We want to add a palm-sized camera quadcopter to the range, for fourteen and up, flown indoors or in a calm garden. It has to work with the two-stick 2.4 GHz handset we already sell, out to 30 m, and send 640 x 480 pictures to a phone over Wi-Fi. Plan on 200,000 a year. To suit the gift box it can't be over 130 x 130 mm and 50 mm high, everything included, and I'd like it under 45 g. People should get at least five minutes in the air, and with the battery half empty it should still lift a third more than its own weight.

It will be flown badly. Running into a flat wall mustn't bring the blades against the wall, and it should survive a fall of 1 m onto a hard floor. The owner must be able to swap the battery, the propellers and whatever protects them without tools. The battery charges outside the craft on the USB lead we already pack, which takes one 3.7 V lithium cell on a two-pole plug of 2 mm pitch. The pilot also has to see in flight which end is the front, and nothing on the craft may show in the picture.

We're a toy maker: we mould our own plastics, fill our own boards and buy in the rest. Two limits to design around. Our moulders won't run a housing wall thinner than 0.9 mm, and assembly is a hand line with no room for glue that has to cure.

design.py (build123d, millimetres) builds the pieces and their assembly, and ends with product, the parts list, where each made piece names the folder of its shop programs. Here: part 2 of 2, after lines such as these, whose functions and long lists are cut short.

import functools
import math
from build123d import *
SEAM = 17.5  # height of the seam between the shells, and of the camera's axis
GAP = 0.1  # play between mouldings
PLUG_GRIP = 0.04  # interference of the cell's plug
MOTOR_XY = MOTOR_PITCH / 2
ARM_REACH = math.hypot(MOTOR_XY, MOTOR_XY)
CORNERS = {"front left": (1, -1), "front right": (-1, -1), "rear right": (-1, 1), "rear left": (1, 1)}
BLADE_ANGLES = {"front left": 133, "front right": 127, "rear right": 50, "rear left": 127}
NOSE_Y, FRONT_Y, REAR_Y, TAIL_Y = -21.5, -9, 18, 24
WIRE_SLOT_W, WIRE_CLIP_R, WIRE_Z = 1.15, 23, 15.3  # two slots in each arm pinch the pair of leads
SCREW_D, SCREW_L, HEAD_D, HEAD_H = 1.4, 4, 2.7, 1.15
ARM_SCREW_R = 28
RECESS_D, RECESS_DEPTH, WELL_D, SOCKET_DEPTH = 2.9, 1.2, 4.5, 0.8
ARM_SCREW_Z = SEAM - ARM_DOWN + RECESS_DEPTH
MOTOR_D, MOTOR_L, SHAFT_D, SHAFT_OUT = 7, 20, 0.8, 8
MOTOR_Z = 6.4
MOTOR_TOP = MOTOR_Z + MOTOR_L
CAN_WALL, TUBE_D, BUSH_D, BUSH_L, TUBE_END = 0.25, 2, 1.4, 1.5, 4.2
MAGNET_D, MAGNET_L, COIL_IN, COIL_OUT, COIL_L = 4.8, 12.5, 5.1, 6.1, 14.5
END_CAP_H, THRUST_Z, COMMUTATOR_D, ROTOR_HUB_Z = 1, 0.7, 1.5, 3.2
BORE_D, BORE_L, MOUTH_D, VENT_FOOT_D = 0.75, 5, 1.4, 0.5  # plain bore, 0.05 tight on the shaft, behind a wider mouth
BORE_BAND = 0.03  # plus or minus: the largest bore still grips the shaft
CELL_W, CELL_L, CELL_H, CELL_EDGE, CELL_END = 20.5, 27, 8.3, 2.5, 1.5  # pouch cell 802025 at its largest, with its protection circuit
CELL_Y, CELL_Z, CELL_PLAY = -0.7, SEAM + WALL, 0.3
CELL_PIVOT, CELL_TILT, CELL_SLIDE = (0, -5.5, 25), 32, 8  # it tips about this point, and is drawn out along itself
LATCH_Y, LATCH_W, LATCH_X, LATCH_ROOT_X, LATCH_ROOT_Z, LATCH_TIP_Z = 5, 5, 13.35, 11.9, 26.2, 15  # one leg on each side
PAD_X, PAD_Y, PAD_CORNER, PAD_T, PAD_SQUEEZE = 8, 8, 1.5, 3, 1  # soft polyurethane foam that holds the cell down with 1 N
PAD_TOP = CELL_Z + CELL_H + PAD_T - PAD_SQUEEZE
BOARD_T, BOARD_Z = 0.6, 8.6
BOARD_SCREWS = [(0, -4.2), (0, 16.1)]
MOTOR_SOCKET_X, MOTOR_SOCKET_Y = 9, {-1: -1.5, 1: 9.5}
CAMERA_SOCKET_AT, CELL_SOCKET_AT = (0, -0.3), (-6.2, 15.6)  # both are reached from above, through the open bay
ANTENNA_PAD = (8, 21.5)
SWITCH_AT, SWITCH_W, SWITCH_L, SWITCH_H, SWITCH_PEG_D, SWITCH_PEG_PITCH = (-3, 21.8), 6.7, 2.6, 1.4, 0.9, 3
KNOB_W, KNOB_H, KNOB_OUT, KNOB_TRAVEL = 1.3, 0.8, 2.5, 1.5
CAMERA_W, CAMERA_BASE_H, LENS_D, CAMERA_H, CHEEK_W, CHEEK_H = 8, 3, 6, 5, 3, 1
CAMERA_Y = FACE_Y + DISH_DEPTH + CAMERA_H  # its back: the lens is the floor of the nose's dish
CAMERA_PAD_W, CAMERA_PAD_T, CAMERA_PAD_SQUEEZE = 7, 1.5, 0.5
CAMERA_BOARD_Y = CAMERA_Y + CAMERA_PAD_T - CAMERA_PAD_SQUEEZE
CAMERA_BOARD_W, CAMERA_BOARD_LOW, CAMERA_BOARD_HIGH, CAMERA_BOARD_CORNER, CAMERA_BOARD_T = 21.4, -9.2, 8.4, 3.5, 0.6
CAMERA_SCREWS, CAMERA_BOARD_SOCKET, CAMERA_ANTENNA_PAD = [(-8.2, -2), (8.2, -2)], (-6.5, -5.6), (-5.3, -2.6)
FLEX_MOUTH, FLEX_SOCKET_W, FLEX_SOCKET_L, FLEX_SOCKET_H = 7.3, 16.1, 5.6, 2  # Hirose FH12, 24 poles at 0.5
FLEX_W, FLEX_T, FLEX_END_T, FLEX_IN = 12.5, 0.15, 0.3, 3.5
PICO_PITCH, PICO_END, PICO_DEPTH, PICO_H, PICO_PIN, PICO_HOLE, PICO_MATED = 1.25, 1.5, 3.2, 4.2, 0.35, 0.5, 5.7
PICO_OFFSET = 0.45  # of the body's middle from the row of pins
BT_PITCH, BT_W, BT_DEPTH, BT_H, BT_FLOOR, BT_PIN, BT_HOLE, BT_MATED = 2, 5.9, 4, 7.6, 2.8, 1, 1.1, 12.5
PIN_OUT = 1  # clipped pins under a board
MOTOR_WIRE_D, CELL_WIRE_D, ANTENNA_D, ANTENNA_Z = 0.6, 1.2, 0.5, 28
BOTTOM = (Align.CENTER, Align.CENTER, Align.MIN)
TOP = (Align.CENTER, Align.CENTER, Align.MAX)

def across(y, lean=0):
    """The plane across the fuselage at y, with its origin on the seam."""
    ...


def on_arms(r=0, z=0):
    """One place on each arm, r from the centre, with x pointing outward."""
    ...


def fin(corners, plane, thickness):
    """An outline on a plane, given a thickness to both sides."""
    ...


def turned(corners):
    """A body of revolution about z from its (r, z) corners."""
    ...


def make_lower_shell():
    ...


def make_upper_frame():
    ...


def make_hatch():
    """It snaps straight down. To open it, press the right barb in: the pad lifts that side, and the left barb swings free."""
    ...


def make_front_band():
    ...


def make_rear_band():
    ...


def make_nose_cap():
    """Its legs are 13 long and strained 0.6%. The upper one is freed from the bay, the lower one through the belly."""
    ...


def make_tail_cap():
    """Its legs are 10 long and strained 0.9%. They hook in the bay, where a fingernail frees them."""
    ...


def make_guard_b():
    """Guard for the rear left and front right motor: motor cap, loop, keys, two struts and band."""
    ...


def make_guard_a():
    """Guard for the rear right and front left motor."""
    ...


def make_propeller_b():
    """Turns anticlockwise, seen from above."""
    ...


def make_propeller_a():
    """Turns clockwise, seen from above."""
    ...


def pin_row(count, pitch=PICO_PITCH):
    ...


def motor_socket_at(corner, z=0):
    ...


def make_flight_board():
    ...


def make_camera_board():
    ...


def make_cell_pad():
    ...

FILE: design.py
def make_camera_pad():
    """Presses the camera onto its seat in the nose, and keeps the board's heat from the sensor."""
    with BuildPart() as pad:
        with BuildSketch():
            RectangleRounded(CAMERA_PAD_W, CAMERA_PAD_W, PAD_CORNER)
        extrude(amount=CAMERA_PAD_T)
    return pad.part


# ---------------------------------------------------------------- bought parts


def tube(inner_d, outer_d, z0, z1):
    return turned([(inner_d / 2, z0), (outer_d / 2, z0), (outer_d / 2, z1), (inner_d / 2, z1)])


def make_motor_can():
    """Deep-drawn steel can with the central tube that carries magnet and bushes."""
    r, top = MOTOR_D / 2, MOTOR_L - 0.4
    return turned([(r - CAN_WALL, 0), (r, 0), (r, MOTOR_L - 0.3), (r - 0.3, MOTOR_L), (BUSH_D / 2, MOTOR_L), (BUSH_D / 2, TUBE_END), (TUBE_D / 2, TUBE_END), (TUBE_D / 2, top), (r - CAN_WALL, top)])


def make_motor_magnet():
    return tube(TUBE_D, MAGNET_D, TUBE_END, TUBE_END + MAGNET_L)


def make_motor_bush():
    return tube(SHAFT_D + 0.03, BUSH_D, 0, BUSH_L)


def make_motor_end_cap():
    """Takes the shaft's end thrust and carries the two brushes."""
    with BuildPart() as cap:
        Cylinder(MOTOR_D / 2 - CAN_WALL, END_CAP_H, align=BOTTOM)
        with Locations((0, 0, THRUST_Z)):
            Cylinder(SHAFT_D, END_CAP_H, align=BOTTOM, mode=Mode.SUBTRACT)
        with PolarLocations(0, 2):
            with Locations((COMMUTATOR_D / 2 + 0.1, 0.9, END_CAP_H + 0.6)):
                Box(0.15, 2.6, 0.6, align=BOTTOM)
            with Locations((COMMUTATOR_D / 2 + 0.1, 2.2, END_CAP_H)):
                Box(0.8, 0.8, 1.4, align=BOTTOM)
    return cap.part


def make_motor_shaft():
    """Shaft with its commutator and the hub that carries the winding."""
    r, end, low, high = SHAFT_D / 2, MOTOR_L + SHAFT_OUT, END_CAP_H + 0.3, TUBE_END - 0.1
    return turned([(0, THRUST_Z), (r - 0.2, THRUST_Z), (r, THRUST_Z + 0.2), (r, low), (COMMUTATOR_D / 2, low), (COMMUTATOR_D / 2, ROTOR_HUB_Z), (COIL_IN / 2, ROTOR_HUB_Z), (COIL_IN / 2, high - 0.2),
                   (BUSH_D / 2, high - 0.2), (BUSH_D / 2, high), (r, high), (r, end - 0.1), (r - 0.1, end), (0, end)])


def make_motor_winding():
    return tube(COIL_IN, COIL_OUT, ROTOR_HUB_Z, ROTOR_HUB_Z + COIL_L)


def make_cell():
    with BuildPart() as cell:
        with BuildSketch(Plane.XZ):
            RectangleRounded(CELL_W, CELL_H, CELL_EDGE, align=(Align.CENTER, Align.MIN))
        extrude(amount=CELL_L / 2, both=True)
        fillet(cell.edges().group_by(Axis.Y)[0] + cell.edges().group_by(Axis.Y)[-1], CELL_END)
    return cell.part


def make_camera_module():
    with BuildPart() as camera:
        Box(CAMERA_W, CAMERA_W, CAMERA_BASE_H, align=BOTTOM)
        Cylinder(LENS_D / 2, CAMERA_H, align=BOTTOM)
        chamfer(camera.edges().group_by(Axis.Z)[-1], 0.2)
        with Locations((0, 0, CAMERA_H)):
            Cone(0.5, 1.1, 0.4, align=TOP, mode=Mode.SUBTRACT)
    return camera.part


def make_flex_socket():
    """Its mouth is at y = 0 and faces +y."""
    with BuildPart() as socket:
        Box(FLEX_SOCKET_W, FLEX_SOCKET_L, FLEX_SOCKET_H, align=(Align.CENTER, Align.MAX, Align.MIN))
        with Locations((0, 0, FLEX_SOCKET_H / 2)):
            Box(FLEX_W + GAP, FLEX_IN, FLEX_END_T, align=(Align.CENTER, Align.MAX, Align.CENTER), mode=Mode.SUBTRACT)
    return socket.part


def make_switch():
    with BuildPart() as switch:
        Box(SWITCH_W, SWITCH_L, SWITCH_H, align=BOTTOM)
        with Locations((0, 0, SWITCH_H / 2)):
            Box(KNOB_W + KNOB_TRAVEL, SWITCH_L, KNOB_H + GAP, align=(Align.CENTER, Align.MIN, Align.CENTER), mode=Mode.SUBTRACT)
        with pin_row(2, SWITCH_PEG_PITCH):
            Cylinder(SWITCH_PEG_D / 2 - 0.05, BOARD_T / 2, align=TOP)
    return switch.part


def make_switch_knob():
    """Drawn switched off."""
    with BuildPart() as knob:
        with Locations((KNOB_TRAVEL / 2, 0, SWITCH_H / 2)):
            Box(KNOB_W, SWITCH_L / 2 + KNOB_OUT, KNOB_H, align=(Align.CENTER, Align.MIN, Align.CENTER))
    return knob.part


def pico_nose(poles):
    """The part of a PicoBlade plug that enters its socket, with its key."""
    with BuildPart() as nose:
        with BuildSketch(Plane.XY.offset(1.2)):
            with Locations((0, PICO_OFFSET)):
                Rectangle((poles - 1) * PICO_PITCH + 2 * PICO_END - 1, PICO_DEPTH - 1)
            with Locations((0, PICO_OFFSET + PICO_DEPTH / 2 - 0.5)):
                Rectangle(1, 0.5)
        extrude(amount=PICO_H - 1.2)
    return nose.part


def make_pico_socket(poles=2):
    with BuildPart() as socket:
        with Locations((0, PICO_OFFSET)):
            Box((poles - 1) * PICO_PITCH + 2 * PICO_END, PICO_DEPTH, PICO_H, align=BOTTOM)
        add(pico_nose(poles), mode=Mode.SUBTRACT)
        with Locations((0, 0, -BOARD_T - PIN_OUT)), pin_row(poles):
            Cylinder(PICO_PIN / 2, BOARD_T + PIN_OUT + PICO_H - 0.8, align=BOTTOM)
    return socket.part


def make_pico_plug(poles=2):
    with BuildPart() as plug:
        add(pico_nose(poles))
        with Locations((0, PICO_OFFSET, PICO_H)):
            Box((poles - 1) * PICO_PITCH + 2 * PICO_END, PICO_DEPTH - 0.6, PICO_MATED - PICO_H, align=BOTTOM)
        with pin_row(poles):
            Cylinder(PICO_PIN / 2, PICO_H - 0.6, align=BOTTOM, mode=Mode.SUBTRACT)
    return plug.part


def bt_nose(grip=0):
    """The part of the cell's plug that enters its socket, with its key."""
    with BuildPart() as nose:
        with BuildSketch(Plane.XY.offset(BT_FLOOR)):
            Rectangle(BT_W - 1.2 + grip, BT_DEPTH - 1.4)
            with Locations((0, 0.7 - BT_DEPTH / 2)):
                Rectangle(1.6, 1.4)
        extrude(amount=BT_H - BT_FLOOR)
    return nose.part


def make_battery_socket():
    with BuildPart() as socket:
        Box(BT_W, BT_DEPTH, BT_H, align=BOTTOM)
        add(bt_nose(), mode=Mode.SUBTRACT)
        with pin_row(2, BT_PITCH):
            Cylinder(BT_PIN / 2, BOARD_T + PIN_OUT, align=TOP)
    return socket.part


def make_battery_plug():
    with BuildPart() as plug:
        add(bt_nose(PLUG_GRIP))
        with Locations((0, 0, BT_H)):
            Box(BT_W - 0.1, BT_DEPTH - 0.3, BT_MATED - BT_H, align=BOTTOM)
    return plug.part


def make_screw():
    """Pan head 1.4 x 4 with a cross recess, for plastics."""
    r, head = SCREW_D / 2, HEAD_D / 2
    with BuildPart() as screw:
        add(turned([(0, -SCREW_L), (0.15, -SCREW_L), (r, 1.1 - SCREW_L), (r, 0), (head, 0), (head, 0.65), (head - 0.4, HEAD_H), (0, HEAD_H)]))
        with PolarLocations(0, 2, angular_range=180):
            add(fin([(-0.8, HEAD_H), (-0.25, 0.4), (0.25, 0.4), (0.8, HEAD_H)], Plane.XZ, 0.35), mode=Mode.SUBTRACT)
    return screw.part


# ---------------------------------------------------------------- places and cables

BOARD_TOP = BOARD_Z + BOARD_T
CAMERA_BOARD_AT = Location(across(CAMERA_BOARD_Y + CAMERA_BOARD_T))  # its top faces forward
CAMERA_END_AT = CAMERA_BOARD_AT * Location((*CAMERA_BOARD_SOCKET, 0), (180, 0, 0))
FLEX_SOCKET_AT = CAMERA_BOARD_AT * Location((0, FLEX_MOUTH, 0), (0, 180, 0))
FLIGHT_END_AT = Location((*CAMERA_SOCKET_AT, BOARD_TOP))
BATTERY_SOCKET_AT = Location((*CELL_SOCKET_AT, BOARD_TOP))
POWER_SWITCH_AT = Location((*SWITCH_AT, BOARD_TOP))
PAD_AT = Location((0, LATCH_Y, PAD_TOP - PAD_T))
SPINS = {"front left": -1, "front right": 1, "rear right": -1, "rear left": 1}  # 1: anticlockwise from above
LEAD_COLOURS = {-1: ("red", "blue"), 1: ("white", "black")}


def at_motor(corner, z=0, turn=0):
    sx, sy = CORNERS[corner]
    return Location((sx * MOTOR_XY, sy * MOTOR_XY, z), (0, 0, turn))


def cable(d, colour, way):
    return {"d": d, "finish": f"{colour} plastic", "through": [["frame", [round(v, 2) for v in point], [round(v, 3) for v in Vector(heading).normalized()]] for point, heading in way]}


def motor_lead(corner, side, colour):
    """Out of the end cap, up beside the can, through the slot in the pod, past the screw's well, through the clip, and down into the plug."""
    sx, sy = CORNERS[corner]
    turn = math.degrees(math.atan2(sy, sx))
    beside_can, close, wide = ARM_REACH - (MOTOR_D + MOTOR_WIRE_D) / 2, side * (WIRE_SLOT_W - MOTOR_WIRE_D) / 2, side * (WELL_D / 2 + 0.35)
    along_arm = [((beside_can + 4, close, MOTOR_Z), (0, 0, -1)), ((beside_can + 2, close, MOTOR_Z - 2), (-1, 0, 0)), ((beside_can, close, MOTOR_Z), (0, 0, 1)),
                 ((beside_can, close, WIRE_Z - 2), (0, 0, 1)), ((beside_can - 2, close, WIRE_Z), (-1, 0, 0)), ((ARM_SCREW_R + 0.5, wide, WIRE_Z), (-1, 0, 0)),
                 ((ARM_SCREW_R - 0.5, wide, WIRE_Z), (-1, 0, 0)), ((WIRE_CLIP_R + 0.5, close, WIRE_Z), (-1, 0, 0)), ((WIRE_CLIP_R - 2, close, WIRE_Z), (-1, 0, 0))]
    way = [(Vector(p).rotate(Axis.Z, turn), Vector(h).rotate(Axis.Z, turn)) for p, h in along_arm]
    pin = Vector(sx * (MOTOR_SOCKET_X - PICO_OFFSET), MOTOR_SOCKET_Y[sy] + side * sx * PICO_PITCH / 2, BOARD_TOP + PICO_MATED)
    heading = Vector(pin.X - way[-1][0].X, pin.Y - way[-1][0].Y, 0).normalized()
    return cable(MOTOR_WIRE_D, colour, [*way, (pin - heading * 2 + Vector(0, 0, 2), heading), (pin, (0, 0, -1))])


def camera_lead(pole, colour):
    """It trails behind the nose into the open bay, and is plugged in there from above. Its slack lies in a bend under the cell."""
    start, end = ((place * Pos(pole * PICO_PITCH, PICO_OFFSET, PICO_MATED)).position for place in (CAMERA_END_AT, FLIGHT_END_AT))
    bend_y, apart = start.Y + 2.8, pole * MOTOR_WIRE_D
    return cable(MOTOR_WIRE_D, colour, [(start, (0, 1, 0)), ((start.X + 3, bend_y - apart, start.Z - 0.3), (1, 0, 0)), ((2, bend_y - apart, start.Z - 0.3), (1, 0, 0)),
                                        ((5 + apart, bend_y + 3, start.Z), (0, 1, 0)), ((end.X + 1, end.Y - 4.4, end.Z), (-0.4, 0.4, 1)), ((end.X, end.Y - 2, end.Z + 2), (0, 1, 0)), (end, (0, 0, -1))])


def camera_flex():
    """The camera's own flat tail, 12.5 wide at its end: up, over the board's edge and down into its socket."""
    front, (_, back, mouth), edge = CAMERA_Y - FLEX_T, (FLEX_SOCKET_AT * Pos(0, 0, FLEX_SOCKET_H / 2)).position, SEAM + CAMERA_BOARD_HIGH - 0.4
    return cable(FLEX_T, "orange", [((0, front, SEAM + CAMERA_W / 2), (0, 0, 1)), ((0, front, edge), (0, 0, 1)), ((0, (front + back) / 2, edge + (back - front) / 2), (0, 1, 0)),
                                    ((0, back, edge), (0, 0, -1)), ((0, back, mouth - FLEX_IN), (0, 0, -1))])


def cell_lead(pole, colour):
    """From the cell's rear end round the inside of the tail and down into the plug; long enough to plug in with the cell outside."""
    bend, apart = 3 * CELL_WIRE_D, pole * (CELL_WIRE_D + GAP) / 2
    start = Vector(CELL_W / 2 - 4, CELL_Y + CELL_L / 2, CELL_Z + CELL_H / 2 + apart)
    end = (BATTERY_SOCKET_AT * Pos(pole * BT_PITCH / 2, 0, BT_MATED)).position
    back = end.Y + 2 * bend
    return cable(CELL_WIRE_D, colour, [(start, (0, 1, 0)), ((start.X, REAR_Y, start.Z - 2), (0, 1, -0.6)), ((start.X - bend - 1, back - 0.6, SEAM + apart), (-1, 0, 0)), ((end.X, back, end.Z), (0, 0, 1)),
                                       ((end.X, end.Y + bend, end.Z + bend), (0, -1, 0)), (end, (0, 0, -1))])


def radio_antenna():
    """A quarter wave inside the tail cap. Its far end is free."""
    (x, y), back = ANTENNA_PAD, TAIL_Y - 1.4
    return cable(ANTENNA_D, "white", [((x, y, BOARD_TOP), (0, 0, 1)), ((x, back, ANTENNA_Z - 3), (0, 0, 1)), ((x - 3, back, ANTENNA_Z), (-1, 0, 0)), ((x - 13, back, ANTENNA_Z), (-1, 0, 0))])


def camera_antenna():
    """A quarter wave, curled behind the camera board and ahead of the cell. Its far end is free."""
    x, y, z = (CAMERA_BOARD_AT * Pos(*CAMERA_ANTENNA_PAD)).position
    back = y + 3.2
    return cable(ANTENNA_D, "white", [((x, y, z), (0, 1, 0)), ((x, back, z + 3), (0, 0, 1)), ((x, back, SEAM + 5), (0, 0, 1)), ((x + 3, back, SEAM + 8), (1, 0, 0)), ((x + 14, back, SEAM + 8), (1, 0, 0))])


if __name__ == "__main__":
    guard_a, guard_b, propeller_a, propeller_b = make_guard_a(), make_guard_b(), make_propeller_a(), make_propeller_b()
    can, magnet, bush, end_cap, shaft, winding = make_motor_can(), make_motor_magnet(), make_motor_bush(), make_motor_end_cap(), make_motor_shaft(), make_motor_winding()
    socket_2, plug_2, socket_3, plug_3, screw = make_pico_socket(2), make_pico_plug(2), make_pico_socket(3), make_pico_plug(3), make_screw()
    motors = [at_motor(corner, MOTOR_Z) for corner in CORNERS]

    assembly = Compound(children=[
        Location() * make_lower_shell(),  # Lower shell-1
        Location() * make_upper_frame(),  # Upper frame-1
        Location() * make_hatch(),  # Battery hatch-1
        Location() * make_front_band(),  # Front band-1
        Location() * make_rear_band(),  # Rear band-1
        Location() * make_nose_cap(),  # Nose cap-1
        Location() * make_tail_cap(),  # Tail cap-1
        at_motor("front left", turn=180) * guard_a,  # Front guard A-1
        at_motor("front right", turn=180) * guard_b,  # Front guard B-1
        at_motor("rear right") * guard_a,  # Rear guard A-1
        at_motor("rear left") * guard_b,  # Rear guard B-1
        at_motor("front left", turn=BLADE_ANGLES["front left"]) * propeller_a,  # Front propeller A-1
        at_motor("front right", turn=BLADE_ANGLES["front right"]) * propeller_b,  # Front propeller B-1
        at_motor("rear right", turn=BLADE_ANGLES["rear right"]) * propeller_a,  # Rear propeller A-1
        at_motor("rear left", turn=BLADE_ANGLES["rear left"]) * propeller_b,  # Rear propeller B-1
        *[place * can for place in motors],  # Motor can
        *[place * magnet for place in motors],  # Motor magnet
        *[place * Pos(0, 0, z) * bush for place in motors for z in (TUBE_END, MOTOR_L - BUSH_L)],  # Motor bush
        *[place * end_cap for place in motors],  # Motor end cap
        *[place * shaft for place in motors],  # Motor shaft
        *[place * winding for place in motors],  # Motor winding
        Location((0, 0, BOARD_Z)) * make_flight_board(),  # Flight board-1
        *[motor_socket_at(corner, BOARD_TOP) * socket_2 for corner in CORNERS],  # Motor socket
        *[motor_socket_at(corner, BOARD_TOP) * plug_2 for corner in CORNERS],  # Motor plug
        *[place * socket_3 for place in (FLIGHT_END_AT, CAMERA_END_AT)],  # Camera socket
        *[place * plug_3 for place in (FLIGHT_END_AT, CAMERA_END_AT)],  # Camera plug
        BATTERY_SOCKET_AT * make_battery_socket(),  # Battery socket-1
        BATTERY_SOCKET_AT * make_battery_plug(),  # Battery plug-1
        POWER_SWITCH_AT * make_switch(),  # Power switch-1
        POWER_SWITCH_AT * make_switch_knob(),  # Switch knob-1
        CAMERA_BOARD_AT * make_camera_board(),  # Camera board-1
        FLEX_SOCKET_AT * make_flex_socket(),  # Flex socket-1
        Location(across(CAMERA_BOARD_Y)) * make_camera_pad(),  # Camera pad-1
        Location(across(CAMERA_Y)) * make_camera_module(),  # Camera module-1
        PAD_AT * make_cell_pad(),  # Cell pad-1
        Location((0, CELL_Y, CELL_Z)) * make_cell(),  # Cell-1
        *[place * Rot(180, 0, 0) * screw for place in on_arms(ARM_SCREW_R, ARM_SCREW_Z)],  # Shell screw
        *[Location((x, y, BOARD_TOP)) * screw for x, y in BOARD_SCREWS],  # Board screw
        *[CAMERA_BOARD_AT * Location((x, y, 0), (180, 0, 0)) * screw for x, y in CAMERA_SCREWS],  # Camera screw
    ])

    BLACK, AMBER, LEMON = "#1d1d1f plastic", "#f2a50c plastic", "#ece81e plastic"
    MOTOR = "coreless brushed motor 7 x 20, 3.7 V, 42000 rpm, 1.1 ohm, 3.4 A stalled, shaft 0.8, one pair clockwise (red plus, blue minus), one pair anticlockwise (white plus, black minus)"
    SWITCH = "slide switch MSK-12C02, 1 pole, 50 mA, knob 2.5"
    SCREW = f"TAPPING {SCREW_D}x{SCREW_L}"
    UP, DOWN, FORE, AFT = [0, 0, 1], [0, 0, -1], [0, -1, 0], [0, 1, 0]
    GUARDS = ["Front guard A-1", "Front guard B-1", "Rear guard A-1", "Rear guard B-1"]
    PROPELLERS = [name.replace("guard", "propeller") for name in GUARDS]
    NUMBERED = list(enumerate(CORNERS, 1))

    def copies(name, count):
        return [f"{name}-{k}" for k in range(1, count + 1)]

    def motor_parts(k):
        return [f"Motor {part}-{k}" for part in ("can", "magnet", "end cap", "shaft", "winding")] + [f"Motor bush-{2 * k - 1}", f"Motor bush-{2 * k}"]

    def slanted(length, degrees):
        """A move aft and upward."""
        return [0, round(length * math.cos(math.radians(degrees)), 2), round(length * math.sin(math.radians(degrees)), 2)]

    def rotors(*turns):
        """How far each rotor has turned, in its own sense."""
        return {f"{corner} rotor": 360 * SPINS[corner] * n for corner, n in zip(CORNERS, turns)}

    # Bands have no join: each is shut in between a shell's step and its cap.
    product = {
        "name": "Explorer Mini UFO camera quadcopter",
        "yearly": 200000,
        "pieces": {
            "Lower shell": {"folder": "lower_shell", "material": "ABS", "finish": BLACK},
            "Upper frame": {"folder": "upper_frame", "material": "ABS", "finish": BLACK},
            "Battery hatch": {"folder": "battery_hatch", "material": "ABS", "finish": BLACK},
            "Front band": {"folder": "front_band", "material": "ABS", "finish": AMBER},
            "Rear band": {"folder": "rear_band", "material": "ABS", "finish": AMBER},
            "Nose cap": {"folder": "nose_cap", "material": "ABS", "finish": BLACK},
            "Tail cap": {"folder": "tail_cap", "material": "ABS", "finish": BLACK},
            "Front guard A": {"folder": "guard_a", "material": "PP", "finish": AMBER},
            "Front guard B": {"folder": "guard_b", "material": "PP", "finish": AMBER},
            "Rear guard A": {"folder": "guard_a", "material": "PP", "finish": BLACK},
            "Rear guard B": {"folder": "guard_b", "material": "PP", "finish": BLACK},
            "Front propeller A": {"folder": "propeller_a", "material": "PP", "finish": LEMON},
            "Front propeller B": {"folder": "propeller_b", "material": "PP", "finish": LEMON},
            "Rear propeller A": {"folder": "propeller_a", "material": "PP", "finish": BLACK},
            "Rear propeller B": {"folder": "propeller_b", "material": "PP", "finish": BLACK},
            "Flight board": {"folder": "flight_board", "material": "FR4", "finish": "green"},
            "Camera board": {"folder": "camera_board", "material": "FR4", "finish": "green"},
            "Cell pad": {"folder": "cell_pad", "material": "foam", "finish": "dark grey foam"},
            "Camera pad": {"folder": "camera_pad", "material": "foam", "finish": "dark grey foam"},
            "Motor can": {"bought": MOTOR, "material": "steel", "finish": "nickel", "grams": 1.13},
            "Motor magnet": {"bought": MOTOR, "material": "neodymium", "finish": "nickel", "grams": 1.4},
            "Motor bush": {"bought": MOTOR, "material": "sintered bronze", "finish": "bronze", "grams": 0.01},
            "Motor end cap": {"bought": MOTOR, "material": "PBT", "finish": "white plastic", "grams": 0.1},
            "Motor shaft": {"bought": MOTOR, "material": "stainless steel 420", "finish": "steel", "grams": 0.19},
            "Motor winding": {"bought": MOTOR, "material": "copper", "finish": "copper", "grams": 0.56},
            "Cell": {"bought": "lithium polymer pouch cell 802025, 3.7 V 300 mAh 30C, with protection circuit", "finish": "aluminium", "grams": 7.8},
            "Camera module": {"bought": "camera module OV2640 with JPEG encoder, 8 x 8, 66 degree lens, 24-pole flex tail 21 long", "finish": "black plastic", "grams": 0.4},
            "Flex socket": {"bought": "Hirose flat-cable socket FH12-24S-0.5SH, 24 poles", "finish": "beige plastic", "grams": 0.2},
            "Power switch": {"bought": SWITCH, "finish": "nickel", "grams": 0.06},
            "Switch knob": {"bought": SWITCH, "finish": "white plastic", "grams": 0.01},
            "Motor socket": {"bought": "Molex PicoBlade socket 53047-0210, 2 poles, 2 A", "finish": "white plastic", "grams": 0.05},
            "Motor plug": {"bought": "Molex PicoBlade plug 51021-0200, 2 poles, 2 A", "finish": "white plastic", "grams": 0.03},
            "Camera socket": {"bought": "Molex PicoBlade socket 53047-0310, 3 poles", "finish": "white plastic", "grams": 0.07},
            "Camera plug": {"bought": "Molex PicoBlade plug 51021-0300, 3 poles", "finish": "white plastic", "grams": 0.04},
            "Battery socket": {"bought": "battery socket BT 2.0, 2 poles, top entry, 1 mm banana pins, 9 A", "material": "nylon", "finish": "white plastic", "grams": 0.2},
            "Battery plug": {"bought": "battery plug BT 2.0, 2 poles, 9 A", "material": "nylon", "finish": "white plastic", "grams": 0.2},
            "Shell screw": {"bought": SCREW},
            "Board screw": {"bought": SCREW},
            "Camera screw": {"bought": SCREW},
        },
        "bodies": {"frame": ["Lower shell-1"], "knob": ["Switch knob-1"], **{f"{corner} rotor": [f"Motor shaft-{k}", f"Motor winding-{k}", PROPELLERS[k - 1]] for k, corner in NUMBERED}},
        "joins": [
            *[[f"Motor can-{k}", "Lower shell-1", "press"] for k, _ in NUMBERED],
            *[[f"Motor can-{k}", GUARDS[k - 1], "press"] for k, _ in NUMBERED],
            *[[guard, "Lower shell-1", "snap"] for guard in GUARDS],
            *[[f"Motor shaft-{k}", PROPELLERS[k - 1], "press"] for k, _ in NUMBERED],
            ["Nose cap-1", "Lower shell-1", "snap"],
            *[[cover, "Upper frame-1", "snap"] for cover in ("Nose cap-1", "Tail cap-1", "Battery hatch-1")],
            ["Cell pad-1", "Battery hatch-1", "glue"],  # self-adhesive
            *[["Camera pad-1", part, "glue"] for part in ("Camera board-1", "Camera module-1")],  # self-adhesive on both faces
            *[[part, "Flight board-1", "solder"] for part in [*copies("Motor socket", 4), "Camera socket-1", "Battery socket-1", "Power switch-1"]],
            *[[part, "Camera board-1", "solder"] for part in ("Camera socket-2", "Flex socket-1")],
            *[[plug, plug.replace("plug", "socket"), "press"] for plug in [*copies("Motor plug", 4), *copies("Camera plug", 2), "Battery plug-1"]],
        ],
        "joints": [
            *[{"name": f"{corner} rotor", "type": "hinge", "on": "frame", "moves": f"{corner} rotor", "at": list(at_motor(corner, MOTOR_TOP).position), "axis": UP} for corner in CORNERS],
            {"name": "power", "type": "slide", "on": "frame", "moves": "knob", "at": list(POWER_SWITCH_AT.position), "axis": [-1, 0, 0], "range": [0, KNOB_TRAVEL], "holds_by": ["Power switch-1", "Switch knob-1"]},
        ],
        # Direct drive. Hover: 10 g a rotor at 15,900 rpm, 0.52 mN m and 0.76 A, which leaves 0.65 W in a winding and the can near 55 C.
        # Full throttle on a half-empty cell of 0.12 ohm: 66 g in all with cold windings and 61 g with warm ones, 1.5 times the weight. Stalled: 2.3 mN m.
        "drives": [{"joint": f"{corner} rotor", "by": [f"Motor can-{k}", f"Motor shaft-{k}"], "rated": 0.0007, "peak": 0.0023, "speed": 252000, "brake": False} for k, corner in NUMBERED],
        "balances": True,
        # VBAT: the cell, 3.7 V, 2.5 A at hover, 5 A at full throttle and 9 A with all four motors stalled, by its lead to J1 of the flight board.
        # +3V0: regulator U4 of the flight board, 40 mA for controller U1, gyro and accelerometer U2 (I2C), radio U3 (SPI, wire antenna) and two lamps, which all work down to 2.4 V.
        # +3V3: buck-boost converter U5 of the flight board, 230 mA for the camera (500 in a burst) of the 800 that it gives from any VBAT over 2.4 V.
        # Power switch SW1, in the tail, carries only the 20 uA that enable U4 and U5. Switched off, the gates have no supply and their pull-downs hold the motors off.
        # Motors: Q1 to Q4 (5 A each, with flyback diode and gate pull-down) switch sockets J2 to J5, front left, front right, rear right, rear left; 1.2 A at full throttle, 2.9 A for the moment of a stall.
        # Stall: R12 to R16 bring each motor's back EMF to the controller, which reads it in the gaps between that motor's pulses.
        # Camera: +3V3, ground and trigger from J6 to J1 of the camera board. Its Wi-Fi processor takes 180 mA, and gets 640 x 480 JPEG frames of 30 kB from the sensor, by the flex tail in J2; U2 and U3 give the sensor 2.8 and 1.2 V.
        # The board's 0.65 W leave by its planes and the slots under the front band: about 30 K of rise in flight and 50 K at rest, from which the pad shields the sensor.
        # There are no brakes or encoders. The firmware, which is no part of this design, is to cut the gates at zero throttle, on loss of signal, 0.2 s into a stall and on a low cell.
        "cables": [
            *[motor_lead(corner, side, colour) for corner in CORNERS for side, colour in zip((-1, 1), LEAD_COLOURS[SPINS[corner]])],
            *[camera_lead(pole, colour) for pole, colour in ((-1, "red"), (0, "black"), (1, "yellow"))],
            cell_lead(1, "red"), cell_lead(-1, "black"), camera_flex(), radio_antenna(), camera_antenna(),
        ],
        "order": [
            {"put": ["Lower shell-1"]},
            {"group": "flight controller", "steps": [{"put": ["Flight board-1"]}, {"put": [*copies("Motor socket", 4), "Camera socket-1", "Battery socket-1"], "from": UP, "travel": 10},
                                                     {"put": ["Power switch-1", "Switch knob-1"], "from": UP, "travel": 10}]},
            {"put": ["@flight controller"], "from": UP, "travel": 20},
            {"put": copies("Board screw", 2), "from": UP, "travel": 20},
            *[{"put": motor_parts(k), "from": UP, "travel": 25} for k, _ in NUMBERED],
            {"put": copies("Motor plug", 4), "from": UP, "travel": 15},
            {"put": ["Upper frame-1"], "from": UP, "travel": 25},
            {"put": copies("Shell screw", 4), "from": DOWN, "travel": 20},
            {"put": ["Front band-1"], "from": FORE, "travel": 30},
            {"group": "camera", "steps": [{"put": ["Camera board-1"]}, {"put": ["Camera socket-2", "Flex socket-1"], "from": AFT, "travel": 10},
                                          {"put": ["Camera pad-1"], "from": FORE, "travel": 10}, {"put": ["Camera module-1"], "from": FORE, "travel": 10}]},
            {"group": "nose", "steps": [{"put": ["Nose cap-1"]}, {"put": ["@camera"], "from": AFT, "travel": 25}, {"put": copies("Camera screw", 2), "from": AFT, "travel": 20},
                                        {"put": ["Camera plug-2"], "from": AFT, "travel": 15}]},
            {"put": ["@nose"], "from": FORE, "travel": 30},
            {"put": ["Camera plug-1"], "from": UP, "travel": 25},
            {"put": ["Rear band-1"], "from": AFT, "travel": 20},
            {"put": ["Tail cap-1"], "from": AFT, "travel": 20},
            *[{"put": [guard], "from": UP, "travel": 30} for guard in GUARDS],
            # With the switch off, the cell is plugged in from above, then slid in nose first and laid down
            {"put": ["Battery plug-1"], "from": UP, "travel": 25},
            {"put": ["Cell-1"], "turn": {"at": list(CELL_PIVOT), "axis": [1, 0, 0], "angle": CELL_TILT}, "path": [slanted(CELL_SLIDE, CELL_TILT + 8), slanted(CELL_L, CELL_TILT + 8)]},
            {"group": "hatch", "steps": [{"put": ["Battery hatch-1"]}, {"put": ["Cell pad-1"], "from": DOWN, "travel": 15}]},
            {"put": ["@hatch"], "from": UP, "travel": 20},
            {"put": PROPELLERS, "from": UP, "travel": 20},
        ],
        "show": [
            {"move": {"power": KNOB_TRAVEL}, "seconds": 0.3},
            {"light": True, "seconds": 0.3},
            {"move": rotors(1, 1, 1, 1), "seconds": 1},
            {"move": rotors(5, 5, 5, 5), "seconds": 1.5, "steady": True},
            {"move": rotors(7, 7, 9, 9), "seconds": 1, "steady": True},
            {"move": rotors(11, 9, 11, 13), "seconds": 1, "steady": True},
            {"move": rotors(15, 11, 15, 15), "seconds": 1, "steady": True},
        ],
        "tolerances": {name.removesuffix("-1"): {"features": [{"at": [0, 0, MOTOR_TOP + SHAFT_OUT - BORE_L / 2], "d": BORE_D, "size": [-BORE_BAND, BORE_BAND]}]} for name in PROPELLERS},
        "spec": {"size": [115, 112, 42], "grams": 40, "volts": 3.7, "watts": 9.3, "run_hours": 0.095},
    }
